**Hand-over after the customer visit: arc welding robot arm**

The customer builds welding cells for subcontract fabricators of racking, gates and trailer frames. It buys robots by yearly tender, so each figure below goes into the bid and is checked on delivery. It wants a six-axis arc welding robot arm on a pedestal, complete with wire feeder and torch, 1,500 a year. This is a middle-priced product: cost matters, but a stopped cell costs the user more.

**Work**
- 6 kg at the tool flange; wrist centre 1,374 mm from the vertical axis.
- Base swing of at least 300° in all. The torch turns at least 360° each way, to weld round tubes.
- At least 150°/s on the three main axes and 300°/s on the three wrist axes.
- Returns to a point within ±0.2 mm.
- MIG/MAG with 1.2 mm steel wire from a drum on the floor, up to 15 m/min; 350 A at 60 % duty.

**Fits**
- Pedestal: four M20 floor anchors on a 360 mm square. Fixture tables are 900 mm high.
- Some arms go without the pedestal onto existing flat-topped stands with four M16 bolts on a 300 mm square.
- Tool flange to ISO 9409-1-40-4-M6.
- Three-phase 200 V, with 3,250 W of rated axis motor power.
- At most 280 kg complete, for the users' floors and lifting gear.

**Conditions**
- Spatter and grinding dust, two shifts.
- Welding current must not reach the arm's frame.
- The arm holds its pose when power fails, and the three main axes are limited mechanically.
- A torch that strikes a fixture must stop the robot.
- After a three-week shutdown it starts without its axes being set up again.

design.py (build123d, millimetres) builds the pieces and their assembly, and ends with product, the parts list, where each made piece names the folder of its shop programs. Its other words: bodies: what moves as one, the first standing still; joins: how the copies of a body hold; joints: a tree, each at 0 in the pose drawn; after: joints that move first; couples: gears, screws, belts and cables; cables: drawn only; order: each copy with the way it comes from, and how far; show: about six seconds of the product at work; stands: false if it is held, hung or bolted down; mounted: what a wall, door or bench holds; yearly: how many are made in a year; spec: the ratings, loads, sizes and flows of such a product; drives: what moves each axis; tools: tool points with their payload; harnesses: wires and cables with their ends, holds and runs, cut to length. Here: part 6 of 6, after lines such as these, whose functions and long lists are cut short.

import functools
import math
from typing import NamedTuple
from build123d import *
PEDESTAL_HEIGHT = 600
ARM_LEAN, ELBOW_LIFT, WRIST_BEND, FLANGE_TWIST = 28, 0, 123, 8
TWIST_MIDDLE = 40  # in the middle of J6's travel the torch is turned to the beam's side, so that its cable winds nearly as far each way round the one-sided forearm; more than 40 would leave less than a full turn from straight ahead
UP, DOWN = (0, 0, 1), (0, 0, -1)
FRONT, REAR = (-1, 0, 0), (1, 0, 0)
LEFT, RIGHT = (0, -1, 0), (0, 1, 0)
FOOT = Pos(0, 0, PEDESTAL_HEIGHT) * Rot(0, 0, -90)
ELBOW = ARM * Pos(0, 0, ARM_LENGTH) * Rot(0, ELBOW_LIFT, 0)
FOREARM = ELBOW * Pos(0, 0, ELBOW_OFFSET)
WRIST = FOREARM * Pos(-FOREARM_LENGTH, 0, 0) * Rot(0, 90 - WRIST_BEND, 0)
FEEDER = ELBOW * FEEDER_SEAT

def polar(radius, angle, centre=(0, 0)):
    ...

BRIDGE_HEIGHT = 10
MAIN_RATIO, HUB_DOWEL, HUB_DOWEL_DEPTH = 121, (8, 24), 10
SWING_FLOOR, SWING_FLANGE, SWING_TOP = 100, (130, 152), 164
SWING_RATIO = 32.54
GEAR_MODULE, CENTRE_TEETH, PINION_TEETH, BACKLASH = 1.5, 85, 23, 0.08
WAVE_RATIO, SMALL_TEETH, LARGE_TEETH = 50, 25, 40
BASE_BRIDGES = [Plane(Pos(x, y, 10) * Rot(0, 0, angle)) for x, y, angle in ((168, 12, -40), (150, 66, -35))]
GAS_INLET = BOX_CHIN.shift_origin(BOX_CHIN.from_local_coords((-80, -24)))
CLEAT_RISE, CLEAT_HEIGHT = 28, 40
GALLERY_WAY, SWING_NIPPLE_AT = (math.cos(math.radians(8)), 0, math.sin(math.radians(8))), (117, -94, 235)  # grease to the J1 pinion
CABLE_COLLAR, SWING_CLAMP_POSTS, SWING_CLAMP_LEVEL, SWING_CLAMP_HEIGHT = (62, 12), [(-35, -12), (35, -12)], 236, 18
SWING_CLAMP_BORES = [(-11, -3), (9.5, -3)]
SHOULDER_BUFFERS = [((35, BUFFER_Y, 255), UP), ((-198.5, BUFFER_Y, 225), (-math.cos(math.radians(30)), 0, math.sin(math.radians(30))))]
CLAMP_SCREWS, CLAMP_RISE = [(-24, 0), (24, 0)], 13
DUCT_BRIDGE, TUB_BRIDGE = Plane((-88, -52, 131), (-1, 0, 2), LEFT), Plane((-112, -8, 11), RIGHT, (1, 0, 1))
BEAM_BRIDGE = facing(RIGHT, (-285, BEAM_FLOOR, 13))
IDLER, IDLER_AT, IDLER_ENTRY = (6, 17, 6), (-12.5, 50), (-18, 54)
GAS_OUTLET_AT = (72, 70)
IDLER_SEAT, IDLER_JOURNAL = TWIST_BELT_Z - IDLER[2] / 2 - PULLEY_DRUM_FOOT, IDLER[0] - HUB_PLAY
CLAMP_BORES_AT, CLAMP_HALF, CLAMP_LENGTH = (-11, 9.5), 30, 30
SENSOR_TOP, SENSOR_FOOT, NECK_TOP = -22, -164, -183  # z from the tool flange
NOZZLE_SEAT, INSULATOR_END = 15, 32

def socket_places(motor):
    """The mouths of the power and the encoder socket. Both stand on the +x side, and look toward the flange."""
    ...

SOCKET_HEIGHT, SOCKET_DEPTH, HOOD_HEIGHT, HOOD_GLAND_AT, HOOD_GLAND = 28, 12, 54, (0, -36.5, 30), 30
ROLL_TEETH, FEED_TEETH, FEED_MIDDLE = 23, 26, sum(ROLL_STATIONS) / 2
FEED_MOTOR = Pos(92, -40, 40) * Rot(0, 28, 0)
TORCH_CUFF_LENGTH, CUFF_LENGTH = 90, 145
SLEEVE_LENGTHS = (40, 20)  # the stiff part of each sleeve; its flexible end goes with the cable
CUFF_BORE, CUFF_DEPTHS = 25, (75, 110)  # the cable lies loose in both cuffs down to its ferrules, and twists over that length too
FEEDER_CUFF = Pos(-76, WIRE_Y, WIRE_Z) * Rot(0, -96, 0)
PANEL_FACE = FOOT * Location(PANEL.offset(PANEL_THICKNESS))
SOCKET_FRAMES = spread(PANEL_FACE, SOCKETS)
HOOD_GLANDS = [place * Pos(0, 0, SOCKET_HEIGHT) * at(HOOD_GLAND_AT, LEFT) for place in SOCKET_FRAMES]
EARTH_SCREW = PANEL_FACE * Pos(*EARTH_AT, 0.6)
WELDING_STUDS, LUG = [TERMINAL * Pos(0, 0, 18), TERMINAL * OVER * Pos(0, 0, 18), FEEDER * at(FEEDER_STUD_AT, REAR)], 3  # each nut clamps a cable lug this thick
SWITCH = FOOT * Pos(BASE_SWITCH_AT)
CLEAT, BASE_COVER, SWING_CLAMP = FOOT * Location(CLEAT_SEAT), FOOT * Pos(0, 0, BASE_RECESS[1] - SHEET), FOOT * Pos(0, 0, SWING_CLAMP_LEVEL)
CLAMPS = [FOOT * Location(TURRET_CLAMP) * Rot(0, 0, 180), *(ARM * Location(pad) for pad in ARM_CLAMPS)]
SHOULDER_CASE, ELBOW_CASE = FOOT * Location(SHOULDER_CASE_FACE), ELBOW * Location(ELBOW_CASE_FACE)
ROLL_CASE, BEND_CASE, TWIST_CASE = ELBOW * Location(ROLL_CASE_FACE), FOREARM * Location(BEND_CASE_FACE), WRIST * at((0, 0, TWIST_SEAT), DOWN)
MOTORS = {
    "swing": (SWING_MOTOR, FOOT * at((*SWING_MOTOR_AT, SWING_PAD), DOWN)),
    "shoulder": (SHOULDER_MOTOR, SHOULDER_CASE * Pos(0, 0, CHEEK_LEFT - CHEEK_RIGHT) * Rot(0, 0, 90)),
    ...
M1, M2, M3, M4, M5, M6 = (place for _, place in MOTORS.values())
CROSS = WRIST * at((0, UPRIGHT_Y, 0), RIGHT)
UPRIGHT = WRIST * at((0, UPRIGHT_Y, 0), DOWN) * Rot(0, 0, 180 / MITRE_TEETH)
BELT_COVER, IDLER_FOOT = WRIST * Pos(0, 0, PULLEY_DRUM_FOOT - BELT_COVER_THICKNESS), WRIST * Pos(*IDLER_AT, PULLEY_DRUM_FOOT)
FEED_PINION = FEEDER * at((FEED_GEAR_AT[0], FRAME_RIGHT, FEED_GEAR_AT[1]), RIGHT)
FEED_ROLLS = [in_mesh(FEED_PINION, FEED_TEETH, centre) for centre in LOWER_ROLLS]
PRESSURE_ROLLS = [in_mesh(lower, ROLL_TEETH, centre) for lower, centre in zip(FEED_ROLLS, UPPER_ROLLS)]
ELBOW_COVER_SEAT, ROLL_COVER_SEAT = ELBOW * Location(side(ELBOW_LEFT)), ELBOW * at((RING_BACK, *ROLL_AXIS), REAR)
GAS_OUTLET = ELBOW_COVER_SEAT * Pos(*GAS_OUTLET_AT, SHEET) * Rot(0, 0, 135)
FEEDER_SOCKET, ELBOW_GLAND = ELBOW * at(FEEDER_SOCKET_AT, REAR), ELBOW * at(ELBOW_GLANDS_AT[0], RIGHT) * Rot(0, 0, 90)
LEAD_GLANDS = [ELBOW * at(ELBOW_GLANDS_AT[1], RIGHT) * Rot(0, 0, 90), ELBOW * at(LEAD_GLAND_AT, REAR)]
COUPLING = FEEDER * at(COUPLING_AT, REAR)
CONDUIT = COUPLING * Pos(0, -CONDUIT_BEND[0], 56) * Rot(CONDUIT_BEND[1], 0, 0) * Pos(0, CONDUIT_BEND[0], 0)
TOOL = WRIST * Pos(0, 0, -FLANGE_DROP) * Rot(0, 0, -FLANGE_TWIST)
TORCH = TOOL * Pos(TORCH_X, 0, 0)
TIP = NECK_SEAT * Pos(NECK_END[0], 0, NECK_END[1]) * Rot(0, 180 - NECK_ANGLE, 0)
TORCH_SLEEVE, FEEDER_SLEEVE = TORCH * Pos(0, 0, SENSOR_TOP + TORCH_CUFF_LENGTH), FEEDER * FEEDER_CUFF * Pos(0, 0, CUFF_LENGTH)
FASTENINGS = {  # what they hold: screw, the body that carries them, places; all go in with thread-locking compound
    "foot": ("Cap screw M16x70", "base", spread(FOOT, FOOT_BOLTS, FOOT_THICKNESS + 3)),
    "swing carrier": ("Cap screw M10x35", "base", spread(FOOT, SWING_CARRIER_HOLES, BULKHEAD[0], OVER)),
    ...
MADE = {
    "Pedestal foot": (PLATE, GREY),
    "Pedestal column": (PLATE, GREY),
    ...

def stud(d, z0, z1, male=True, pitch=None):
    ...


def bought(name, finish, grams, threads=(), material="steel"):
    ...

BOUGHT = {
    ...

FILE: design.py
    "Nozzle insulator": bought("nozzle insulator 350 A, M14x1 and M17x1", "white plastic", 9, [stud(14, 0, NOZZLE_SEAT, False, 1), stud(17, NOZZLE_SEAT, INSULATOR_END)], "ceramic"),
    "Neck liner": bought("coiled steel liner 1.5x3", "steel", 10) | {"flexible": True},
}


def point(frame, local=(0, 0, 0)):
    return [round(value, 3) for value in (frame * Pos(*local)).position]


def toward(frame, way=UP):
    return [round(value, 6) + 0.0 for value in (frame * Pos(*way)).position - frame.position]


def copies(*names):
    """A piece's name stands for its first copy, and (name, numbers) for several."""
    return [copy for name in names for copy in ([f"{name}-1"] if isinstance(name, str) else [f"{name[0]}-{k}" for k in name[1:]])]


def screws(group):
    screw, _, places = FASTENINGS[group]
    earlier = list(FASTENINGS.values())[: list(FASTENINGS).index(group)]
    first = 1 + sum(len(others) for kind, _, others in earlier if kind == screw)
    return copies((screw, *range(first, first + len(places))))


def motor_case(prefix):
    return [f"{prefix} {part}" for part in ("stator", "brake", "encoder")]


def whole_motor(prefix):
    return [*motor_case(prefix), f"{prefix} rotor"]


def spindle_pulley(number):
    return [(f"Spindle {part}", number) for part in ("pulley", "flange", "nut")]


FOUR, SIX = range(1, 5), range(1, 7)
TORCH_UNIT = ["Shock sensor", "Torch insulator", "Torch core"]
WIRE_DRIVE = ["Feeder frame", "Feeder gearhead", "Feeder motor", "Pressure arm", "Rear pressure arm", "Feeder outlet", "Bus bar"]
BODIES = {
    "base": ["Base", "Swing reducer carrier"],
    "turret": ["Turret", "Cable tube", "Swing reducer case", "Swing O-ring", *motor_case("Swing"), "Backup board", "Turret lid", ("Eye bolt", 1, 2), ("Buffer", 1, 2), "Motor O-ring", "Large motor O-ring",
               "Grease nipple", ("Harness clamp", 1, 4), "Swing clamp", "Swing clamp cap", "Tie pin", ("Tube bush", 1, 2), "Shoulder reducer case", "Shoulder O-ring", *motor_case("Shoulder")],
    "lower arm": ["Lower arm", "Shoulder reducer output", "Elbow reducer output", ("Hub O-ring", 1, 2), ("Hub dowel", 1, 2), "Shoulder clamp ring", "Elbow clamp ring", ("Hub cap", 1, 2), ("Grease nipple", 2, 3),
                  ("Stop pin", 2), ("Stop sleeve", 2), ("Harness clamp", 2, 3, 5, 6)],
    "elbow": ["Elbow housing", "Elbow reducer case", "Elbow O-ring", *motor_case("Elbow"), "Elbow cover", "Motor shroud", "Cover nut", "Roll cover", "Duct cover", "Harness gland", ("Lead gland", 1, 2), ("Motor O-ring", 2),
              "Gas valve", "Gas fitting", "Feeder socket", "Feeder plug", "Roll reducer case", "Roll belt", "Roll motor plate", "Roll slide", ("Slide washer", 1, 2), *motor_case("Roll"),
              "Pulley cup", ("Guard post", 1, 2, 3), "Roll guard", "Guard bush", "Feeder insulator", ("Feeder bush", *FOUR), ("Bush cap", *FOUR), ("Terminal washer", 3),
              "Feeder foot", ("Feeder cheek", 1, 2), "Feeder shelf", *WIRE_DRIVE, ("Pressure spring", 1, 2), ("Pressure stem", 1, 2), ("Pressure knob", 1, 2), "Welding wire", ("Feeder washer", *FOUR),
              "Wire straightener", "Conduit coupling", "Conduit sleeve", ("Terminal nut", 3), ("Terminal boot", 2), "Feeder guard", "Feeder cuff", "Feeder sleeve"],
    "forearm": ["Forearm", "Roll reducer output", "Roll tube", "Forearm cover", "Drum plug", "Guide ring", "Bend buffer", ("Motor plate", 1, 2), *motor_case("Bend"), *motor_case("Wrist"),
                "Roll dowel", ("Forearm washer", *SIX), "Bend belt", "Twist belt", "Bend reducer case"],
    "wrist": ["Wrist housing", "Bend reducer output", "Wrist cover", "Wrist ring", "Belt cover", "Idler post", "Idler inner ring", "Cross quill", "Upright quill", ("Bearing outer ring", *FOUR), ("Wave washer", 1, 2), "Wrist belt",
              "Bend dowel", ("Wrist washer", *FOUR), "End cap", "Cross quill O-ring", "Upright quill O-ring", ("Spindle seal", 1, 2), "Twist reducer case"],
    "flange": ["Tool flange", "Twist reducer output", "Insulating flange", "Tool dowel", "Torch bracket", ("Insulating bush", *FOUR), ("Torch washer", *FOUR), "Backing block", "Torch holder", "Sensor key",
               *TORCH_UNIT, "Neck spigot", "Neck key", "Neck O-ring", "Neck nut", "Torch neck", "Neck jacket", "Tip holder", "Contact tip", "Neck liner", "Nozzle insulator", "Gas nozzle", "Torch cuff", "Torch sleeve"],
    "swing input": ["Swing reducer input", "Centre gear"],
    "swing rotor": ["Swing rotor", "Swing pinion", "Pinion washer"],
    "shoulder rotor": ["Shoulder rotor", "Shoulder reducer input"],
    "elbow rotor": ["Elbow rotor", "Elbow reducer input"],
    "roll generator": ["Roll wave generator", "Roll pulley"],
    "roll rotor": ["Roll rotor", "Roll motor pulley", "Pulley washer"],
    "bend generator": ["Bend wave generator", "Bend pulley", "Bend pulley nut"],
    "bend rotor": ["Bend rotor", "Bend motor pulley", "Motor pulley flange"],
    "twist generator": ["Twist wave generator", *spindle_pulley(3)],
    "upright spindle": ["Upright spindle", *spindle_pulley(2), ("Mitre gear", 2), ("Bearing inner ring", 3, 4), ("Spindle key", 3, 4)],
    "idler": ["Idler outer ring"],
    "cross spindle": ["Cross spindle", *spindle_pulley(1), "Mitre gear", ("Bearing inner ring", 1, 2), ("Spindle key", 1, 2)],
    "twist rotor": ["Wrist rotor", "Wrist motor pulley", ("Motor pulley flange", 2)],
    "feed pinion": ["Feed pinion"],
    **{f"{roll.lower()} {k}": [(roll, k)] for roll in ("Feed roll", "Pressure roll") for k in (1, 2)},
}


def hinge(name, carrier, body, frame, way=UP, travel=None):
    return {"name": name, "type": "hinge", "on": carrier, "moves": body, "at": point(frame), "axis": toward(frame, way), **({"range": list(travel)} if travel else {})}


def couple(follows, drive, follower, driver, **words):
    return {"follows": follows, "drive": drive, "between": copies(follower, driver), **words}


def drive(joint, prefix, rated, peak, speed, **words):
    return {"joint": joint, "by": copies(f"{prefix} stator", f"{prefix} rotor"), "rated": rated, "peak": peak, "speed": speed, "brake": True, **words}


def first(*names):
    return {"put": copies(*names)}


def put(names, frame=FOOT, way=UP, travel=40):
    return {"put": [names] if names[0] == "@" else copies(*([names] if isinstance(names, str) else names)), "from": toward(frame, way), "travel": travel}


def screwed(group, sunk=0):
    screw, _, places = FASTENINGS[group]
    return {"put": screws(group), "from": toward(places[0]), "travel": int(screw.split("x")[-1]) + 12 * screw.startswith("Set") + sunk + 2}


def threaded(piece):
    """A belt or liner, which is bent into its place."""
    return {"put": copies(piece), "in_place": "threaded"}


def group(name, *steps):
    return {"group": name, "steps": list(steps)}


def bearing(number):
    return [("Bearing inner ring", number), ("Bearing outer ring", number)]


def cartridge(name, frame, number):
    """A spindle on its two bearings in its quill, with its mitre gear. Each bearing is pressed by its inner ring."""
    near, far = 2 * number - 1, 2 * number
    spindle = group(
        f"{name} spindle", first(f"{name.title()} spindle"), put(bearing(near), frame, DOWN), put([("Spindle key", near)], frame, REAR, 6), put([("Mitre gear", number)], frame, DOWN), screwed(f"{name} gear")
    )
    return spindle, group(
        f"{name} quill", first(f"{name.title()} quill"), put([("Spindle seal", number)], frame, DOWN), put(f"@{name} spindle", frame, DOWN, 80),
        put([("Wave washer", number)], frame), put(bearing(far), frame), put([("Spindle key", far)], frame, REAR, 6),
    )


def stacked(pieces, frame):
    return [put([piece], frame) for piece in pieces]


ORDER = [
    group("swing reducer", first("Swing reducer carrier", "Swing reducer case", "Swing reducer input"), put("Swing O-ring"), put("Centre gear"), screwed("centre gear")),
    group("base", first("Base"), put("Swing seal", travel=110), put("Carrier O-ring", travel=110), put("Stop pin"), put("Stop sleeve"), screwed("swing drain"), put("Hose union", FOOT * Location(GAS_INLET))),
    first("Turret"), put("Tie pin", way=RIGHT, travel=30), put("Cable tube", way=DOWN, travel=90), put("@swing reducer", way=DOWN, travel=120), screwed("swing case"), put("@base", way=DOWN, travel=120), screwed("swing carrier"),
    {"put": ["Tube bush-1"], "path": [toward(FOOT, move) for move in ((0, 0, 25), (0, -45, 0), (0, 0, 130))]}, put([("Tube bush", 2)], way=DOWN, travel=95),
    put([("Eye bolt", 1, 2)]), put("Grease nipple", way=GALLERY_WAY), screwed("vents"), screwed("tray"), *[put([("Buffer", k)], way=way, travel=15) for k, (_, way) in enumerate(SHOULDER_BUFFERS, 1)],
    put("Backup board", travel=60), screwed("board"), put("Harness clamp", travel=20), put("Swing clamp", way=LEFT, travel=10), screwed("swing clamp"),
    group("swing motor", first(*whole_motor("Swing")), put("Swing pinion", M1), put("Pinion washer", M1), screwed("swing pinion")),
    put("Motor O-ring"), put("@swing motor", travel=130), screwed("swing motor"),
    group("shoulder reducer", first("Shoulder reducer case", "Shoulder reducer output"), put("Shoulder O-ring", way=LEFT), put("Hub dowel", way=RIGHT)),
    put("@shoulder reducer", way=RIGHT), screwed("shoulder case"),
    group("shoulder motor", first(*whole_motor("Shoulder")), put("Shoulder reducer input", M2, travel=60), screwed("shoulder input")),
    put("Large motor O-ring", way=LEFT), put("@shoulder motor", way=LEFT, travel=110), screwed("shoulder motor"),
    group("lower arm", first("Lower arm"), put([("Hub O-ring", 1, 2), ("Stop pin", 2)], way=LEFT), put([("Stop sleeve", 2)], way=LEFT)),
    put("@lower arm", way=RIGHT), put("Shoulder clamp ring", way=RIGHT), screwed("shoulder output"),
    group("elbow reducer", first("Elbow reducer case", "Elbow reducer output"), put("Elbow O-ring", way=LEFT), put([("Hub dowel", 2)], way=RIGHT)),
    group("elbow motor", first(*whole_motor("Elbow")), put("Elbow reducer input", M3), screwed("elbow input")),
    group(
        "roll reducer", first("Roll reducer case", "Roll reducer output", "Roll wave generator"), put("Roll pulley", ELBOW, REAR), screwed("roll pulley"),
        put([("Guard post", 1, 2, 3)], ELBOW, REAR),
    ),
    group("roll motor plate", first("Roll motor plate"), put("Pulley cup", M4)),
    group("roll motor", first(*whole_motor("Roll")), *stacked(("Roll motor pulley", "Pulley washer"), M4), screwed("roll motor pulley"), put("@roll motor plate", M4), screwed("roll motor")),
    group("roll guard", first("Roll guard"), put("Guard bush", ELBOW, REAR, 8)),
    group(
        "elbow", first("Elbow housing"), put("@elbow reducer", way=RIGHT), screwed("elbow case"), put("@roll reducer", ELBOW, FRONT, 60), screwed("roll case"),
        put(["Harness gland", "Lead gland"], way=RIGHT), {"put": ["@roll motor"], "path": [toward(ELBOW, move) for move in ((0, -11, 0), (0, 0, -1.5), (96.5, 0, 0), (0, -130, 0))]},
        threaded("Roll belt"), put("@roll guard", ELBOW, REAR), screwed("roll guard"),  # the belt goes in with the motor, its loop standing out of the cup's window
        put("Roll slide", way=RIGHT), screwed("roll motor plate"), put([("Slide washer", 1, 2)], way=RIGHT), screwed("roll slide"),
        screwed("elbow drain"), screwed("elbow plugs"), put([("Motor O-ring", 2)], way=LEFT, travel=170), put("@elbow motor", way=LEFT, travel=170), screwed("elbow motor"),
        put(["Feeder socket", ("Lead gland", 2)], FEEDER_SOCKET), screwed("feeder socket"), screwed("elbow back"),
    ),
    put("@elbow", way=LEFT), put("Elbow clamp ring", way=RIGHT), screwed("elbow output"), put([("Grease nipple", 2, 3)], way=RIGHT), put([("Hub cap", 1, 2)], way=RIGHT), screwed("hub caps"),
    put([("Harness clamp", 2, 3)], CLAMPS[1]),
    group("forearm", first("Forearm"), put("Roll dowel", ELBOW, REAR)),
    put("Roll tube", ELBOW, FRONT, 90), put("@forearm", ELBOW, FRONT, 60), put([("Forearm washer", *SIX)], ELBOW, FRONT), screwed("roll output"),
    *({"put": parts, "path": [toward(FOOT, move) for move in ((0, 68, 0), (0, 0, 50), (220, 0, 0))]} for parts in (copies("Swing clamp cap"), screws("swing clamp cap"))),  # through the cheek's arch
    put([("Harness clamp", 4)], travel=20), screwed("turret clamp"),
    put([("Harness clamp", 5, 6)], CLAMPS[1]), screwed("arm clamps"),  # the clamps close on the laid harness
    put(["Guide ring", "Bend buffer"], way=LEFT), screwed("guide ring"),
    group("bend reducer", first("Bend reducer case", "Bend reducer output", "Bend wave generator"), put("Bend pulley", way=RIGHT)),
    put("@bend reducer", way=RIGHT, travel=60), screwed("bend case"),
    *[group(f"{axis} motor", first(*whole_motor(prefix)), put([("Motor plate", k)], way=RIGHT), screwed(f"{axis} motor"), put(f"{prefix} motor pulley", way=RIGHT))
      for k, axis, prefix in ((1, "bend", "Bend"), (2, "twist", "Wrist"))],
    put("@bend motor", way=RIGHT, travel=120), put("@twist motor", way=RIGHT, travel=120), screwed("motor plates"), threaded("Bend belt"),
    *stacked(("Bend pulley nut", "Motor pulley flange"), BEND_CASE), screwed("bend motor pulley"),  # each belt goes on before the second flanges
    *cartridge("cross", CROSS, 1), *cartridge("upright", UPRIGHT, 2),
    group("upright drive", {"put": ["@upright quill"]}, put([("Spindle pulley", 2)], UPRIGHT), put("Upright quill O-ring", UPRIGHT, DOWN, 70)),
    group("twist reducer", first("Twist reducer case", "Twist reducer output", "Twist wave generator"), *stacked(spindle_pulley(3), WRIST)),
    group("idler", first("Idler post"), put(["Idler inner ring", "Idler outer ring"], WRIST), put("Belt cover", WRIST, DOWN), screwed("idler post")),
    group(
        "wrist", first("Wrist housing"), put("Bend dowel", way=RIGHT), put("@upright drive", UPRIGHT, travel=120), screwed("upright quill"), put("Cross quill O-ring", CROSS), put("@cross quill", CROSS),
        put("@twist reducer", WRIST, DOWN, 50), threaded("Wrist belt"), put("Wrist ring", WRIST, DOWN), screwed("twist case"),  # the belt's loop goes in on the reducer's pulley, and is drawn through to the other
        *stacked(spindle_pulley(2)[1:], UPRIGHT),
        {"put": ["@idler"], "path": [toward(WRIST, (*(a - b for a, b in zip(IDLER_ENTRY, IDLER_AT)), 0)), toward(WRIST, (0, 0, -45))]}, screwed("belt cover"),
        put("Tool flange", WRIST, DOWN), screwed("tool flange"),
    ),
    put("@wrist", way=LEFT, travel=70), put([("Wrist washer", *FOUR)], way=LEFT, travel=45), screwed("bend output"),
    put("End cap", way=LEFT, travel=15), put("Wrist cover", way=LEFT, travel=15), screwed("wrist cover"), screwed("gear port 1"), screwed("gear port 2"),
    put("Spindle pulley", CROSS), threaded("Twist belt"), *stacked((*spindle_pulley(1)[1:], ("Motor pulley flange", 2)), CROSS), screwed("twist motor pulley"),
    group("feeder bracket", first("Feeder foot"), put([("Feeder cheek", 1, 2)], ELBOW), put("Feeder shelf", FEEDER)),
    group(
        "feeder", first(*WIRE_DRIVE, "Feed pinion", ("Feed roll", 1, 2), ("Pressure roll", 1, 2)), screwed("feeder outlet", 50), screwed("bus bar"), screwed("feeder gearhead"), screwed("feeder motor"),
        put([("Pressure spring", 1, 2)], FEEDER), *[put([("Pressure stem", k), ("Pressure knob", k)], FEEDER, travel=50) for k in (1, 2)],
        put("Wire straightener", COUPLING), put("Welding wire", COUPLING, travel=310), put(["Conduit coupling", "Conduit sleeve"], COUPLING),
        put("Feeder insulator", FEEDER, DOWN), put([("Feeder bush", *FOUR)], FEEDER, travel=160), put([("Feeder washer", *FOUR)], FEEDER, travel=160),
    ),
    put("Roll cover", ELBOW, REAR), screwed("roll cover"),
    put("@feeder bracket", ELBOW), screwed("feeder foot"), put("@feeder", FEEDER), screwed("feeder"), put([("Bush cap", *FOUR)], FEEDER, travel=10),
    put([("Terminal washer", 3)], FEEDER, REAR, 20), put([("Terminal nut", 3)], FEEDER, REAR, 20), put([("Terminal boot", 2)], FEEDER, REAR, 25),
    put("Feeder guard", way=LEFT), screwed("feeder guard"), screwed("feeder guard top"),
    put("Overrun switch", travel=70), screwed("switch"),
    group(
        "connector plate", first("Connector plate"), put(["Bulkhead socket", "Signal socket"], PANEL_FACE), screwed("sockets"), put([("Locking clip", 1, 2)], PANEL_FACE),
        put("Welding terminal", PANEL_FACE), screwed("terminal"), put([("Terminal washer", 2)], PANEL_FACE, DOWN), put([("Terminal nut", 2)], PANEL_FACE, DOWN),
    ),
    put("@connector plate", PANEL_FACE), screwed("connector plate"), put("Base cover", way=DOWN), screwed("base cover"),
    group("pedestal", first("Pedestal foot"), put("Pedestal column"), put("Pedestal top"), put([("Foot dowel", 1, 2)])),
    put("@pedestal", way=DOWN), *[put([(name, k)], travel=75) for k in FOUR for name in ("Foot washer", "Cap screw M16x70")], put([("Foot nut", *FOUR)], way=DOWN),  # the wired arm is hoisted onto it
    *stacked(("Terminal washer", "Terminal nut", "Terminal boot", "Terminal guard"), PANEL_FACE), screwed("terminal guard"), put("Lead cleat", CLEAT), screwed("cleat"),
    put("Earth lock washer", PANEL_FACE), screwed("earth"),
    put("Turret lid", way=REAR, travel=120), screwed("turret lid"),
    put("Drum plug", ELBOW, FRONT, 12), put("Forearm cover", way=RIGHT), screwed("forearm cover"), put("Duct cover", way=LEFT), screwed("duct cover"),
    group("elbow cover", first("Elbow cover"), put("Motor shroud", way=RIGHT), put("Gas valve", way=RIGHT), put("Gas fitting", way=LEFT), screwed("cover clip"), put("Cover nut", way=RIGHT)),
    put("@elbow cover", way=LEFT, travel=130), screwed("elbow cover"), put("Feeder plug", FEEDER_SOCKET),
    group(
        "torch bracket", first("Torch bracket"), put("Tool dowel", TOOL), put("Insulating flange", TOOL), put([("Insulating bush", *FOUR)], TOOL, DOWN),
        put("Torch holder", TOOL, FRONT), put("Sensor key", TOOL, RIGHT), put("Backing block", TOOL, REAR), screwed("torch holder"),
    ),
    put("@torch bracket", TOOL, DOWN), put([("Torch washer", *FOUR)], TOOL, DOWN), screwed("torch bracket"), put(TORCH_UNIT, TOOL, DOWN, 110), screwed("pinch"),
    group(
        "neck", first("Torch neck"), put("Neck spigot", TOOL), put("Tip holder", TIP), put("Neck key", TOOL, FRONT), put("Neck O-ring", TOOL),
        *({"put": copies(piece), "along": "Torch neck-1"} for piece in ("Neck nut", "Neck jacket")), put("Nozzle insulator", TIP), put("Contact tip", TIP), put("Gas nozzle", TIP, travel=70),
    ),
    put("@neck", TOOL, DOWN), threaded("Neck liner"), put(["Torch cuff", "Torch sleeve"], TOOL), put(["Feeder cuff", "Feeder sleeve"], FEEDER_SLEEVE),
    *[group(hood, first(hood), put([("Hood gland", k)], HOOD_GLANDS[0])) for k, hood in enumerate(("Hood", "Signal hood"), 1)], put("@Hood", PANEL_FACE), put("@Signal hood", PANEL_FACE),
]


# ---------------------------------------------------------------- wiring
# Rails, all from the controller, which also holds the six servo stages, the brake outputs and the stop circuit that cuts them:
#   200 V three-phase by X1: J1 4.0 A, J2 6.8 A, J3 3.6 A, J4 2.6 A, J5 1.6 A, J6 1.1 A (peaks three times that)
#   24 V by X1: six brakes, 2.8 A together; 42 V by X1: wire feed motor, 3 A; 24 V by X2: gas valve, 0.2 A
#   5 V by X2: six encoders, 0.1 A each; their data are screened, and the drain wire has a pin at both ends
#   24 V inputs of the stop circuit by X2: the J1 overrun switch and the torch's shock sensor
#   3.6 V from the backup board: the encoders' turn counters; welding current from the welding supply: 350 A at 60 % duty, which heats as 271 A
# The welding lead is a harness of its own, with its own sleeve, clamp bores and glands.
# Where a joint twists the cores they lie loosely in a braid: at J1 in a spiral on the base's cover, and at J4 along the axis and out through the forearm's drum in one sweep.
def end(copy, by, frame, local=(0, 0, 0), way=UP, **words):
    return {"on": copy, "by": by, "at": point(frame, local), "out": toward(frame, way), **words}


def lug(copy, size, frame, way, **words):
    return end(copy, f"ring M{size}", frame, way=way, row=toward(frame), **words)


def floor_end(x, y):
    """Where a line goes on along the floor to the controller or the welding supply."""
    return {"by": "open", "at": point(FOOT, (x, y, 12 - PEDESTAL_HEIGHT)), "out": toward(FOOT, LEFT)}


def hold(frame, local, way, **holder):
    return {**holder, "at": point(frame, local), "along": toward(frame, way)}


def via(frame, *points):
    return [point(frame, local) for local in points]


def sleeved(*run):
    return {"via": list(run), "cover": "sleeve"}


def braided(*run):
    return {"via": list(run), "cover": "braid"}


def line(name, start, stop, length, points, **conductors):
    """A harness without branches."""
    return {"name": name, "ends": {"a": start, "b": stop}, "runs": [["a", length, *points, "b"]], **conductors}


def cable(kind, d, **words):
    return [{"kind": kind, "d": d, "from": "a", "to": "b", **words}]


SERVOS = [  # piece, wire, amps of motor and brake
    ("Swing", "AWG18", 4.0, 0.45), ("Shoulder", "AWG18", 6.8, 0.8), ("Elbow", "AWG18", 3.6, 0.45),
    ("Roll", "AWG22", 2.6, 0.4), ("Bend", "AWG22", 1.6, 0.35), ("Wrist", "AWG22", 1.1, 0.35),
]
ENCODER_SUPPLY, ENCODER_DATA, ENCODER_BACKUP = {"+5V": "orange", "0V": "grey"}, {"PS+": "blue", "PS-": "violet"}, {"VBAT": "pink", "GND": "black"}


def servo_wiring():
    ends, wires, cables = {}, [], []
    for k, ((motor, frame), (name, gauge, amps, brake)) in enumerate(zip(MOTORS.values(), SERVOS)):
        axis, power, signal = f"J{k + 1}", f"m{k + 1}", f"e{k + 1}"
        plugs = ("Deutsch 6", "M12 8") if motor.frame > 60 else ("Nano-Fit 2x3", "JST PHD 2x4")
        for key, part, plug, mouth in zip((power, signal), ("brake", "encoder"), plugs, socket_places(motor)):
            ends[key] = end(f"{name} {part}-1", plug, frame, mouth, row=toward(frame, RIGHT), keyed=f"marker {axis}")
        cores = [("U", gauge, "red", amps), ("V", gauge, "white", amps), ("W", gauge, "black", amps), ("PE", gauge, "green-yellow", 0), ("BRAKE+", "AWG22", "yellow", brake), ("BRAKE-", "AWG22", "brown", brake)]
        wires += [[f"{axis} {net}", f"x1.{6 * k + pin}", f"{power}.{pin}", f"{size} PTFE flex 600 V {colour}", load] for pin, (net, size, colour, load) in enumerate(cores, 1)]
        if name in ("Bend", "Wrist"):  # thin pairs, which bear the bends on either side of J4
            cables += [pair(f"{axis} ", ENCODER_SUPPLY, "x2", 5 * k + 1, signal, 1, 0.1, 0.2), screened(f"{axis} ", ENCODER_DATA, "x2", 5 * k + 3, signal, 3, 0.1)]
        else:
            cables.append(screened(f"{axis} ", ENCODER_SUPPLY | ENCODER_DATA, "x2", 5 * k + 1, signal, 1, 0.1))
        cables.append(pair("", ENCODER_BACKUP, "cells", 2 * k + 1, signal, 6, 0.001, 0.14))
    return ends, wires, cables


def pair(prefix, colours, start, first_pin, stop, second_pin, amps, mm2):
    cores = [[prefix + net, str(first_pin + k), str(second_pin + k), colour, amps] for k, (net, colour) in enumerate(colours.items())]
    return {"kind": f"2x{mm2} twisted pair PTFE robot cable", "d": {0.14: 2, 0.2: 2.5}[mm2], "from": start, "to": stop, "cores": cores}


def screened(prefix, colours, start, first_pin, stop, second_pin, amps):
    """Twisted pairs under a screen; its drain wire takes the pin after theirs."""
    cores = [[prefix + net, str(first_pin + k), str(second_pin + k), colour, amps * (net != "FG")] for k, (net, colour) in enumerate({**colours, "FG": "screen"}.items())]
    return {"kind": f"{len(colours)}x0.14 screened twisted pair PTFE robot cable", "d": {2: 2.6, 4: 3.6}[len(colours)], "from": start, "to": stop, "cores": cores}


def two_wires(net, start, first_pin, stop, second_pin, gauge, amps):
    return [[f"{net}{sign}", f"{start}.{first_pin + k}", f"{stop}.{second_pin + k}", f"{gauge} PTFE flex 600 V {colour}", amps] for k, (sign, colour) in enumerate((("+", "red"), ("-", "blue")))]


SERVO_ENDS, SERVO_WIRES, SERVO_CABLES = servo_wiring()
INLET, VALVE, CUFF = FOOT * Location(GAS_INLET), ELBOW_COVER_SEAT * Pos(*GAS_OUTLET_AT), FEEDER * FEEDER_CUFF
SHOCK_PAIR = {"+": "red", "-": "blue"}
ROLL_SWEEP = [(-203, 6, 2), (-211, 30, 9), (-211, 55, 14)]


def clamp_holds(x):
    return {f"c{k}": hold(frame, (x, 0, CLAMP_RISE), LEFT, by=f"Harness clamp-{k}") for k, frame in enumerate(CLAMPS, 1)}


def swing_loop(bore, radius, z=15):
    """Round the J1 axis at that radius, then in and up the tube to a bore of its clamp."""
    x, y = bore
    ring = [(*polar(radius, angle), z) for angle in range(70, 251, 45)]
    return via(FOOT, *ring, (x - 10, 30 - radius, z), (x, -50, z + 2), (x, y - 8, 66), (x, y, 110), (x, y, 200))


ARM_HARNESS = {
    "name": "Arm",
    "after": "@forearm",
    "ends": {
        **{f"x{k}": end(socket, "solder", frame, (0, 0, -SOCKET_DEPTH), DOWN, fitted_in_place=True, keyed="opposite inserts and coding pins",
                        pins={str(pin + 1): point(frame, (4 * (pin % 6) - 10, 7 * (pin // 6) - 21, -SOCKET_DEPTH)) for pin in range(42)})
           for k, (socket, frame) in enumerate(zip(copies("Bulkhead socket", "Signal socket"), SOCKET_FRAMES), 1)},
        **SERVO_ENDS,
        "gas in": end("Hose union-1", "fitting", INLET, (0, 0, -22), DOWN),
        "gas out": end("Gas valve-1", "fitting", VALVE, (-14, 0, -16), FRONT),
        "valve": end("Gas valve-1", "spade 4.8", VALVE, (0, -13, -42), LEFT, row=toward(VALVE, REAR), pitch=10),
        "feeder": end("Feeder socket-1", "solder", FEEDER_SOCKET, (0, 0, -12), DOWN, row=toward(ELBOW, RIGHT), pitch=3),
        "cells": {"board": "Backup board-1", "ref": "J1"},
        "s1": end("Overrun switch-1", "M8 3", SWITCH, way=DOWN),
    },
    "holds": {
        "base": hold(FOOT * Location(BASE_BRIDGES[0]), (0, 0, BRIDGE_HEIGHT + 12), FRONT, tie="Base-1"),
        "turret": hold(SWING_CLAMP, (*SWING_CLAMP_BORES[0], SWING_CLAMP_HEIGHT / 2), UP, by="Swing clamp-1"),
        **clamp_holds(CLAMP_BORES_AT[0]),
        "gland": hold(ELBOW_GLAND, (0, 0, 5), DOWN, by="Harness gland-1"),
        "duct": hold(ELBOW * Location(DUCT_BRIDGE), (0, 0, BRIDGE_HEIGHT + 5), REAR, tie="Elbow housing-1"),
        "beam": hold(FOREARM * Location(BEAM_BRIDGE), (0, 0, BRIDGE_HEIGHT + 5), FRONT, tie="Forearm-1"),
    },
    "runs": [
        sleeved("x1", 225, "base"),
        sleeved("x2", 190, "base"),
        ["gas in", 180, "base"],
        ["s1", 175, "base"],
        braided("base", 800, *swing_loop(SWING_CLAMP_BORES[0], 102), "turret"),
        sleeved("turret", 155, *via(FOOT, (5, -18, 285), (60, -40, 280)), "m1"),
        sleeved("turret", 220, *via(FOOT, (5, -18, 290), (60, -35, 290), (85, -65, 275)), "e1"),
        sleeved("turret", 220, *via(FOOT, (-45, -15, 295), (-130, -25, 325)), "m2"),
        sleeved("turret", 245, *via(FOOT, (-45, -20, 290), (-150, -40, 325)), "e2"),
        sleeved("turret", 155, *via(FOOT, (10, -16, 280), (63, -14, 260)), "cells"),
        sleeved("turret", 190, *via(FOOT, (-12, 35, 292), (-10, 72, 262)), "c1"),
        sleeved("c1", 580, *via(FOOT, (-120, 205, 275), (-150, 215, 390), (-55, 195, 470)), "c2"),
        sleeved("c2", 230, "c3"),
        sleeved("c3", 540, *via(ELBOW, (55, 190, 10), (-25, 200, 105), (-115, 155, 102)), "gland"),
        sleeved("gland", 280, *via(ELBOW, (-135, 32, 80), (-136, 26, 50), (-112, 22, 18), (-85, 18, -5), (-60, 6, -38), (-44, 5, -42)), "m3"),
        sleeved("gland", 295, *via(ELBOW, (-131, 28, 80), (-128, 5, 48), (-82, 18, 0), (-60, 13, -38), (-44, 13, -43)), "e3"),
        sleeved("gland", 205, *via(ELBOW, (-130, 20, 92), (-130, -20, 86), (-100, -39, 78)), "m4"),
        sleeved("gland", 240, *via(ELBOW, (-132, -20, 80), (-100, -39, 68)), "e4"),
        ["gland", 340, *via(ELBOW, (-132, -20, 80), (-100, -41, 66), (-40, -45, 74), (0, -48, 76)), "gas out"],
        ["gland", 360, *via(ELBOW, (-133, 0, 95), (-128, -30, 84), (-100, -41, 66), (-40, -44, 66), (30, -35, 58), (55, -20, 35)), "valve"],
        sleeved("gland", 370, *via(ELBOW, (-132, -20, 80), (-100, -41, 66), (-40, -44, 66), (30, -42, 56), (85, -25, 45)), "feeder"),
        sleeved("gland", 220, *via(ELBOW, (-131, -15, 92), (-100, -38, 96), (-68, -48, 98)), "duct"),
        braided("duct", 370, *via(ELBOW, (-100, -52, 166), (-90, -22, 182), (-110, 0, 190), (-150, 0, 186), (-186, -3, 190)), *via(FOREARM, *ROLL_SWEEP, (-240, 95, 14)), "beam"),
        sleeved("beam", 127, *via(FOREARM, (-310, 114, 35), (-318, 108, 70)), "m5"),
        sleeved("beam", 140, *via(FOREARM, (-314, 114, 35), (-320, 100, 58)), "e5"),
        sleeved("beam", 100, *via(FOREARM, (-310, 114, 35), (-308, 118, 60)), "m6"),
        sleeved("beam", 135, *via(FOREARM, (-310, 114, 35), (-308, 110, 72)), "e6"),
    ],
    "wires": [
        *SERVO_WIRES,
        *two_wires("FEED", "x1", 37, "feeder", 1, "AWG20", 3),
        *two_wires("GAS", "x2", 34, "valve", 1, "AWG22", 0.2),
        *two_wires("OVERRUN", "x2", 36, "s1", 1, "AWG24", 0.01),
    ],
    "cables": [*SERVO_CABLES, screened("SHOCK ", SHOCK_PAIR, "x2", 31, "feeder", 3, 0.01), {"kind": "black PU hose 6x4", "d": 6, "from": "gas in", "to": "gas out"}],
}
WELDING_HARNESS = {
    "name": "Welding",
    "after": "@forearm",
    "ends": {  # the seven cores are crimped together in a 120 mm2 tube lug at each end, the upper one after threading
        "weld in": lug("Welding terminal-1", 8, WELDING_STUDS[1], FRONT, mm2=120),
        "weld out": lug("Bus bar-1", 8, WELDING_STUDS[2], LEFT, mm2=120, after="Bus bar-1", fitted_in_place=True),
    },
    "holds": {
        "base": hold(FOOT * Location(BASE_BRIDGES[1]), (0, 0, BRIDGE_HEIGHT + 10), FRONT, tie="Base-1"),
        "turret": hold(SWING_CLAMP, (*SWING_CLAMP_BORES[1], SWING_CLAMP_HEIGHT / 2), UP, by="Swing clamp-1"),
        **clamp_holds(CLAMP_BORES_AT[1]),
        "gland": hold(LEAD_GLANDS[0], (0, 0, 5), DOWN, by="Lead gland-1"),
        "tub": hold(ELBOW * Location(TUB_BRIDGE), (0, 0, BRIDGE_HEIGHT + 10.5), FRONT, tie="Elbow housing-1"),
        "lead": hold(LEAD_GLANDS[1], (0, 0, 5), UP, by="Lead gland-2"),
    },
    "runs": [
        sleeved("weld in", 205, *via(FOOT, (225, 5, 85)), "base"),
        braided("base", 820, *swing_loop(SWING_CLAMP_BORES[1], 120), "turret"),
        sleeved("turret", 205, *via(FOOT, (12, 35, 300), (8, 78, 272)), "c1"),
        sleeved("c1", 560, *via(FOOT, (-110, 215, 275), (-135, 215, 365), (-45, 185, 448)), "c2"),
        sleeved("c2", 230, "c3"),
        sleeved("c3", 570, *via(ELBOW, (70, 205, -5), (-25, 235, 70), (-120, 175, 60)), "gland"),
        sleeved("gland", 86, "tub"),
        sleeved("tub", 305, *via(ELBOW, (-70, -42, 38), (-40, -43, 52), (15, -41, 54), (42, -5, 62), (70, 24, 76)), "lead"),
        sleeved("lead", 96, "weld out"),
    ],
    "wires": [["WELD+", "weld in.1", "weld out.1", "16 mm2 PTFE flex 600 V black", 39]] * 7,
}
FEEDER_HARNESS = {
    "name": "Feeder",
    "ends": {
        "plug": end("Feeder plug-1", "mould", FEEDER_SOCKET, (0, 0, 40)),
        "motor": end("Feeder motor-1", "lead", FEEDER * FEED_MOTOR, (33, 0, 30), REAR),
        "sensor": end("Feeder cuff-1", "M8 3", CUFF, (24, 0, CUFF_LENGTH - 22), REAR),
    },
    "runs": [
        sleeved("plug", 170, *via(ELBOW, (200, -25, 70), (205, -40, 130)), "motor"),
        ["plug", 645, *via(ELBOW, (200, -10, 70), (205, -12, 125)), *via(FEEDER, (110, -80, 30), (20, -76, 40), (-90, -60, 80), (-170, -15, 160), (-198, 10, 172)), "sensor"],
    ],
    "wires": two_wires("FEED", "plug", 1, "motor", 1, "AWG20", 3),
    "cables": [screened("SHOCK ", SHOCK_PAIR, "plug", 3, "sensor", 1, 0.01)],
}
SHOCK_LEAD = screened("SHOCK ", SHOCK_PAIR, "a", 1, "b", 1, 0.01)
TORCH_ARCH = [  # to wind round the forearm at both ends of J4's and J6's travel
    *via(TORCH_SLEEVE, (0, 0, 0), (0, 0, SLEEVE_LENGTHS[0] + 30)), *via(FOOT, (-514, 79, 1480), (-391, 93, 1524), (-163, 68, 1474)), *via(FEEDER_SLEEVE, (0, 0, SLEEVE_LENGTHS[1] + 30), (0, 0, 0)),
]

HARNESSES = [
    ARM_HARNESS,
    WELDING_HARNESS,
    FEEDER_HARNESS,
    # the shock sensor's pair runs from cuff to cuff; the same jacket holds the welding current's braid, the gas and the wire's liner, which are not listed
    line("Torch cable", end("Torch cuff-1", "mould", TORCH_SLEEVE, (0, 0, -CUFF_DEPTHS[0])), end("Feeder cuff-1", "mould", FEEDER_SLEEVE, (0, 0, -CUFF_DEPTHS[1])),
         1085, TORCH_ARCH, cables=cable("black torch robot cable", 16, cores=SHOCK_LEAD["cores"])),
    line("Sensor lead", end("Torch cuff-1", "lead", TORCH, (0, 19.5, SENSOR_TOP + 25), RIGHT), end("Shock sensor-1", "M5 3", TORCH, (0, 15, SENSOR_TOP - 15), RIGHT), 82, [], cables=[SHOCK_LEAD]),
    line("Torch gas", end("Gas fitting-1", "fitting", GAS_OUTLET, (16, 0, 14), REAR), end("Feeder cuff-1", "fitting", CUFF, (40, 0, 38), REAR),
         390, via(ELBOW, (10, -72, 152), (-28, -70, 220), (-65, -40, 300), (-85, -15, 355), (-55, 10, 385)), cables=cable("black PU hose 6x4", 6)),
    line("Motor cable", end("Hood gland-1", "mould", HOOD_GLANDS[0], (0, 0, HOOD_GLAND)), floor_end(330, 215),
         830, via(FOOT, (399, -72, 0), (400, -72, -100), (345, -20, -480)), cables=cable("black robot motor cable", 20)),
    line("Signal cable", end("Hood gland-2", "mould", HOOD_GLANDS[1], (0, 0, HOOD_GLAND)), floor_end(290, 215),
         800, via(FOOT, (405, -10, 0), (390, -10, -65), (335, 0, -170), (290, 40, -480)), cables=cable("black screened robot signal cable", 16)),
    {
        "name": "Welding lead",
        "after": "@pedestal",
        "ends": {"a": lug("Welding terminal-1", 8, WELDING_STUDS[0], LEFT, mm2=95), "b": floor_end(250, 215)},
        "holds": {"cleat": hold(CLEAT, (0, 0, CLEAT_RISE), LEFT, by="Lead cleat-1", after="Lead cleat-1")},
        "runs": [["a", 107, "cleat", 730, *via(FOOT, (285, 76, -110), (260, 85, -400)), "b"]],
        "wires": [["WELD+", "a.1", "b.1", "95 mm2 silicone flex black", 271]],
    },
    line("Earth lead", lug("Earth screw M5x16-1", 5, EARTH_SCREW, (-0.6, -0.8, 0)), floor_end(270, 60),
         750, via(FOOT, (316, -136, 40), (310, -134, -5), (288, -118, -70), (268, -105, -400)), wires=[["PE", "a.1", "b.1", "14 mm2 flex green"]], after="Earth screw M5x16-1"),
    line("Gas supply", end("Hose union-1", "fitting", INLET, (0, 0, 16)), floor_end(560, 120),
         870, via(FOOT, (382, -80, 10), (442, -80, -5), (495, -80, -50), (555, -60, -400)), cables=cable("orange PVC hose 12x6", 12)),
]
WIRE_CONDUIT = [(490, -60, 364), (432, -150, 144), (361, -200, -67), (260, -290, -420), (150, -430, 8 - PEDESTAL_HEIGHT)]

FEED_RATE = 400  # degrees a second: 8 m of wire a minute
WELD_CYCLE = [
    (71, -30, -24, -19, 64, 40, 1.1, False),
    (71, -33, -31, -22, 73, 44, 0.4, False),
    (57, -24, -40, -20, 77, 28, 0.7, True),
    (39, -21, -43, -16, 81, 9, 0.7, True),
    (22, -24, -39, -10, 85, -13, 0.7, True),
    (22, -22, -31, -8, 74, -15, 0.3, False),
    (-100, -35, -8, 35, 60, -45, 1.2, False),
    (-100, -45, -15, 45, 70, -55, 0.5, False),
    (0, 0, 0, 0, 0, 0, 1.2, False),
]

SHIELDING_GAS = {"of": "argon", "bar": 0.2, "in": point(TORCH, (2.3, 0, SENSOR_TOP - 20)), "out": point(TIP, (5, 0, 58))}  # from the torch body on; hoses and the valve come before

product = {
    "name": "Six-axis arc welding robot on its pedestal",
    "yearly": 1500,
    "pieces": {**{name: {"folder": name.lower().replace(" ", "_"), "material": material, "finish": finish} for name, (material, finish) in MADE.items()}, **BOUGHT},
    "bodies": {body: copies(*names) + [copy for held, (_, carrier, _) in FASTENINGS.items() if carrier == body for copy in screws(held)] for body, names in BODIES.items()},
    "joins": [
        ["Pedestal foot-1", "Pedestal column-1", "weld"],
        ["Pedestal top-1", "Pedestal column-1", "weld"],
        ["Motor shroud-1", "Elbow cover-1", "weld"],  # TIG, stitched
        *[[f"Feeder cheek-{k}", plate, "weld"] for k in (1, 2) for plate in ("Feeder foot-1", "Feeder shelf-1")],
        *[[f"Foot dowel-{k}", "Pedestal top-1", "press"] for k in (1, 2)],
        ["Tie pin-1", "Turret-1", "press"],
        ["Swing seal-1", "Base-1", "press"],  # seal, keys and dowels are sold oversize, and the spindles' journals are k5; all are drawn at their nominal size
        *[[f"Stop pin-{k}", seat, "press"] for k, seat in ((1, "Base-1"), (2, "Lower arm-1"))],
        *[[f"Stop sleeve-{k}", f"Stop pin-{k}", "press"] for k in (1, 2)],
        *[[f"Hub dowel-{k}", f"{axis} reducer output-1", "press"] for k, axis in ((1, "Shoulder"), (2, "Elbow"))],
        *[[f"Terminal boot-{k}", boss, "press"] for k, boss in ((1, "Welding terminal-1"), (2, "Bus bar-1"))],
        ["Cable tube-1", "Turret-1", "glue"],  # retaining compound, which also keeps the grease in
        ["Drum plug-1", "Forearm-1", "snap"],
        ["Idler inner ring-1", "Idler post-1", "glue"],  # retaining compound
        *[[f"{piece}-{k}", f"{'Cross' if k < 3 else 'Upright'} spindle-1", "press"] for k in FOUR for piece in ("Bearing inner ring", "Spindle key")],
        ["Roll dowel-1", "Forearm-1", "press"],  # both slide into their reducer's output, whose bearing takes no press
        ["Bend dowel-1", "Wrist housing-1", "press"],
        *[[f"Spindle seal-{k}", quill, "press"] for k, quill in ((1, "Cross quill-1"), (2, "Upright quill-1"))],
        ["End cap-1", "Wrist housing-1", "press"],
        *[[f"Tube bush-{k}", seat, "press"] for k, seat in ((1, "Turret-1"), (2, "Cable tube-1"))],
        ["Guard bush-1", "Roll guard-1", "snap"],
        ["Pulley cup-1", "Roll motor plate-1", "glue"],  # retaining compound
        *[[f"Bush cap-{k}", f"Feeder bush-{k}", "press"] for k in FOUR],
        ["Tool dowel-1", "Torch bracket-1", "press"],
        ["Sensor key-1", "Torch holder-1", "press"],
        ["Neck key-1", "Neck spigot-1", "press"],
        ["Shock sensor-1", "Torch holder-1", "clamp"],
        *[[piece, "Torch neck-1", "solder"] for piece in copies("Neck spigot", "Tip holder")],  # silver-brazed by flame
        *[[f"Locking clip-{k}", housing, "clamp"] for k, pair in ((1, ("Bulkhead socket", "Hood")), (2, ("Signal socket", "Signal hood"))) for housing in copies(*pair)],
    ],
    "joints": [
        hinge("swing", "base", "turret", FOOT * Pos(0, 0, SWING_FLANGE[0]), UP, (-170, 170)),
        hinge("shoulder", "turret", "lower arm", SHOULDER_CASE, UP, (-155 - ARM_LEAN, 90 - ARM_LEAN)),
        hinge("elbow", "lower arm", "elbow", ELBOW_CASE, UP, (-85 - ELBOW_LIFT, 180 - ELBOW_LIFT)),
        hinge("roll", "elbow", "forearm", ROLL_CASE, UP, (-270, 270)),
        hinge("bend", "forearm", "wrist", BEND_CASE, UP, (WRIST_BEND - 130, WRIST_BEND + 120)) | {"after": {"twist": -45}},  # the wrist folds right up only with the torch swung to the forearm's open side
        hinge("twist", "wrist", "flange", TWIST_CASE, UP, (TWIST_MIDDLE - FLANGE_TWIST - 400, TWIST_MIDDLE - FLANGE_TWIST + 400)) | {"after": {"bend": WRIST_BEND}},  # the torch passes the forearm only with the wrist straight
        hinge("swing input", "turret", "swing input", FOOT * Pos(0, 0, SWING_TOP)),
        hinge("swing rotor", "turret", "swing rotor", M1, DOWN),
        hinge("shoulder rotor", "turret", "shoulder rotor", M2),
        hinge("elbow rotor", "elbow", "elbow rotor", M3),
        hinge("roll generator", "elbow", "roll generator", ROLL_CASE),
        hinge("roll rotor", "elbow", "roll rotor", M4),
        hinge("bend generator", "forearm", "bend generator", BEND_CASE),
        hinge("bend rotor", "forearm", "bend rotor", M5),
        hinge("twist generator", "wrist", "twist generator", TWIST_CASE),
        hinge("upright spindle", "wrist", "upright spindle", UPRIGHT),
        hinge("cross spindle", "wrist", "cross spindle", CROSS),
        hinge("twist rotor", "forearm", "twist rotor", M6),
        hinge("idler", "wrist", "idler", IDLER_FOOT * Pos(0, 0, IDLER_SEAT), DOWN),
        hinge("feed", "elbow", "feed pinion", FEED_PINION),
        *[hinge(f"{roll} {k}", "elbow", f"{roll} {k}", place) for roll, places in (("feed roll", FEED_ROLLS), ("pressure roll", PRESSURE_ROLLS)) for k, place in enumerate(places, 1)],
    ],
    "couples": [
        couple("swing input", "swing", "Swing reducer input", "Swing reducer carrier", ratio=-SWING_RATIO, unit=True),
        couple("swing rotor", "swing input", "Swing pinion", "Centre gear", ratio=-CENTRE_TEETH / PINION_TEETH),
        couple("shoulder rotor", "shoulder", "Shoulder reducer input", "Shoulder reducer output", ratio=MAIN_RATIO, unit=True),
        couple("elbow rotor", "elbow", "Elbow reducer input", "Elbow reducer output", ratio=-MAIN_RATIO, unit=True),
        couple("roll generator", "roll", "Roll wave generator", "Roll reducer output", ratio=-WAVE_RATIO, unit=True),
        couple("roll rotor", "roll generator", "Roll motor pulley", "Roll pulley", belt="Roll belt-1"),
        couple("bend generator", "bend", "Bend wave generator", "Bend reducer output", ratio=-WAVE_RATIO, unit=True),
        couple("bend rotor", "bend generator", "Bend motor pulley", "Bend pulley", belt="Bend belt-1"),
        couple("twist generator", "twist", "Twist wave generator", "Twist reducer output", ratio=-WAVE_RATIO, unit=True),
        couple("upright spindle", "twist generator", ("Spindle pulley", 2), ("Spindle pulley", 3), belt="Wrist belt-1"),
        couple("cross spindle", "upright spindle", "Mitre gear", ("Mitre gear", 2), ratio=-1),
        couple("twist rotor", "cross spindle", "Wrist motor pulley", "Spindle pulley", belt="Twist belt-1"),  # J5 also turns this belt, which the controller makes up for
        couple("idler", "upright spindle", "Idler outer ring", ("Spindle pulley", 2), belt="Wrist belt-1", crossed=True),
        *[couple(f"feed roll {k}", "feed", ("Feed roll", k), "Feed pinion", ratio=-FEED_TEETH / ROLL_TEETH) for k in (1, 2)],
        *[couple(f"pressure roll {k}", f"feed roll {k}", ("Pressure roll", k), ("Feed roll", k), ratio=-1) for k in (1, 2)],
    ],
    "drives": [  # rated motor torques 2.4, 5.7, 2.1, 1.27, 0.48 and 0.32 N m; ratios 120, 121, 121, 80, 80 and 50; the gearing passes on 65 to 80 %
        drive("swing", "Swing", 230, 600, 170),
        drive("shoulder", "Shoulder", 480, 1000, 190),  # 3,830 rpm at full speed; the peak is the reducer's
        drive("elbow", "Elbow", 165, 400, 190),
        drive("roll", "Roll", 45, 110, 370),  # after the drag of the sealed reducer, 0.85 N m at its input
        drive("bend", "Bend", 18, 43, 375),  # after a drag of 0.27 N m
        drive("twist", "Wrist", 8, 30, 600, **{"with": "bend"}),  # after 0.1 N m for the spindles' seals and the gears' grease
        {"joint": "feed", "by": ["Feeder gearhead-1", "Feed pinion-1"], "rated": 2.3, "peak": 5, "speed": 960},  # 19 m of wire a minute
    ],
    "tools": [{"on": "Tool flange-1", "at": point(TOOL), "payload_kg": 6}],
    "order": ORDER,
    "harnesses": HARNESSES,
    "cables": [{"d": 13, "finish": "#b3202c plastic", "through": [["elbow", point(CONDUIT), toward(CONDUIT)], *(["base", spot] for spot in via(FOOT, *WIRE_CONDUIT))]}],  # the welding wire's conduit
    "show": [
        {"move": {**dict(zip(MOTORS, pose)), "feed": round(FEED_RATE * sum(time for *_, time, arc in WELD_CYCLE[:k] if arc))}, "seconds": seconds, **({"steady": True} if welding else {})}
        for k, (*pose, seconds, welding) in enumerate(WELD_CYCLE, 1)
    ],
    "stands": False,
    "mounted": ["Pedestal foot-1"],  # by four M20 floor anchors, which are not drawn
    "spec": {"grams": 253000, "volts": 200, "watts": 3250, "mates": [["Tool flange-1", "PCD 40"]], "flows": [SHIELDING_GAS]},
}
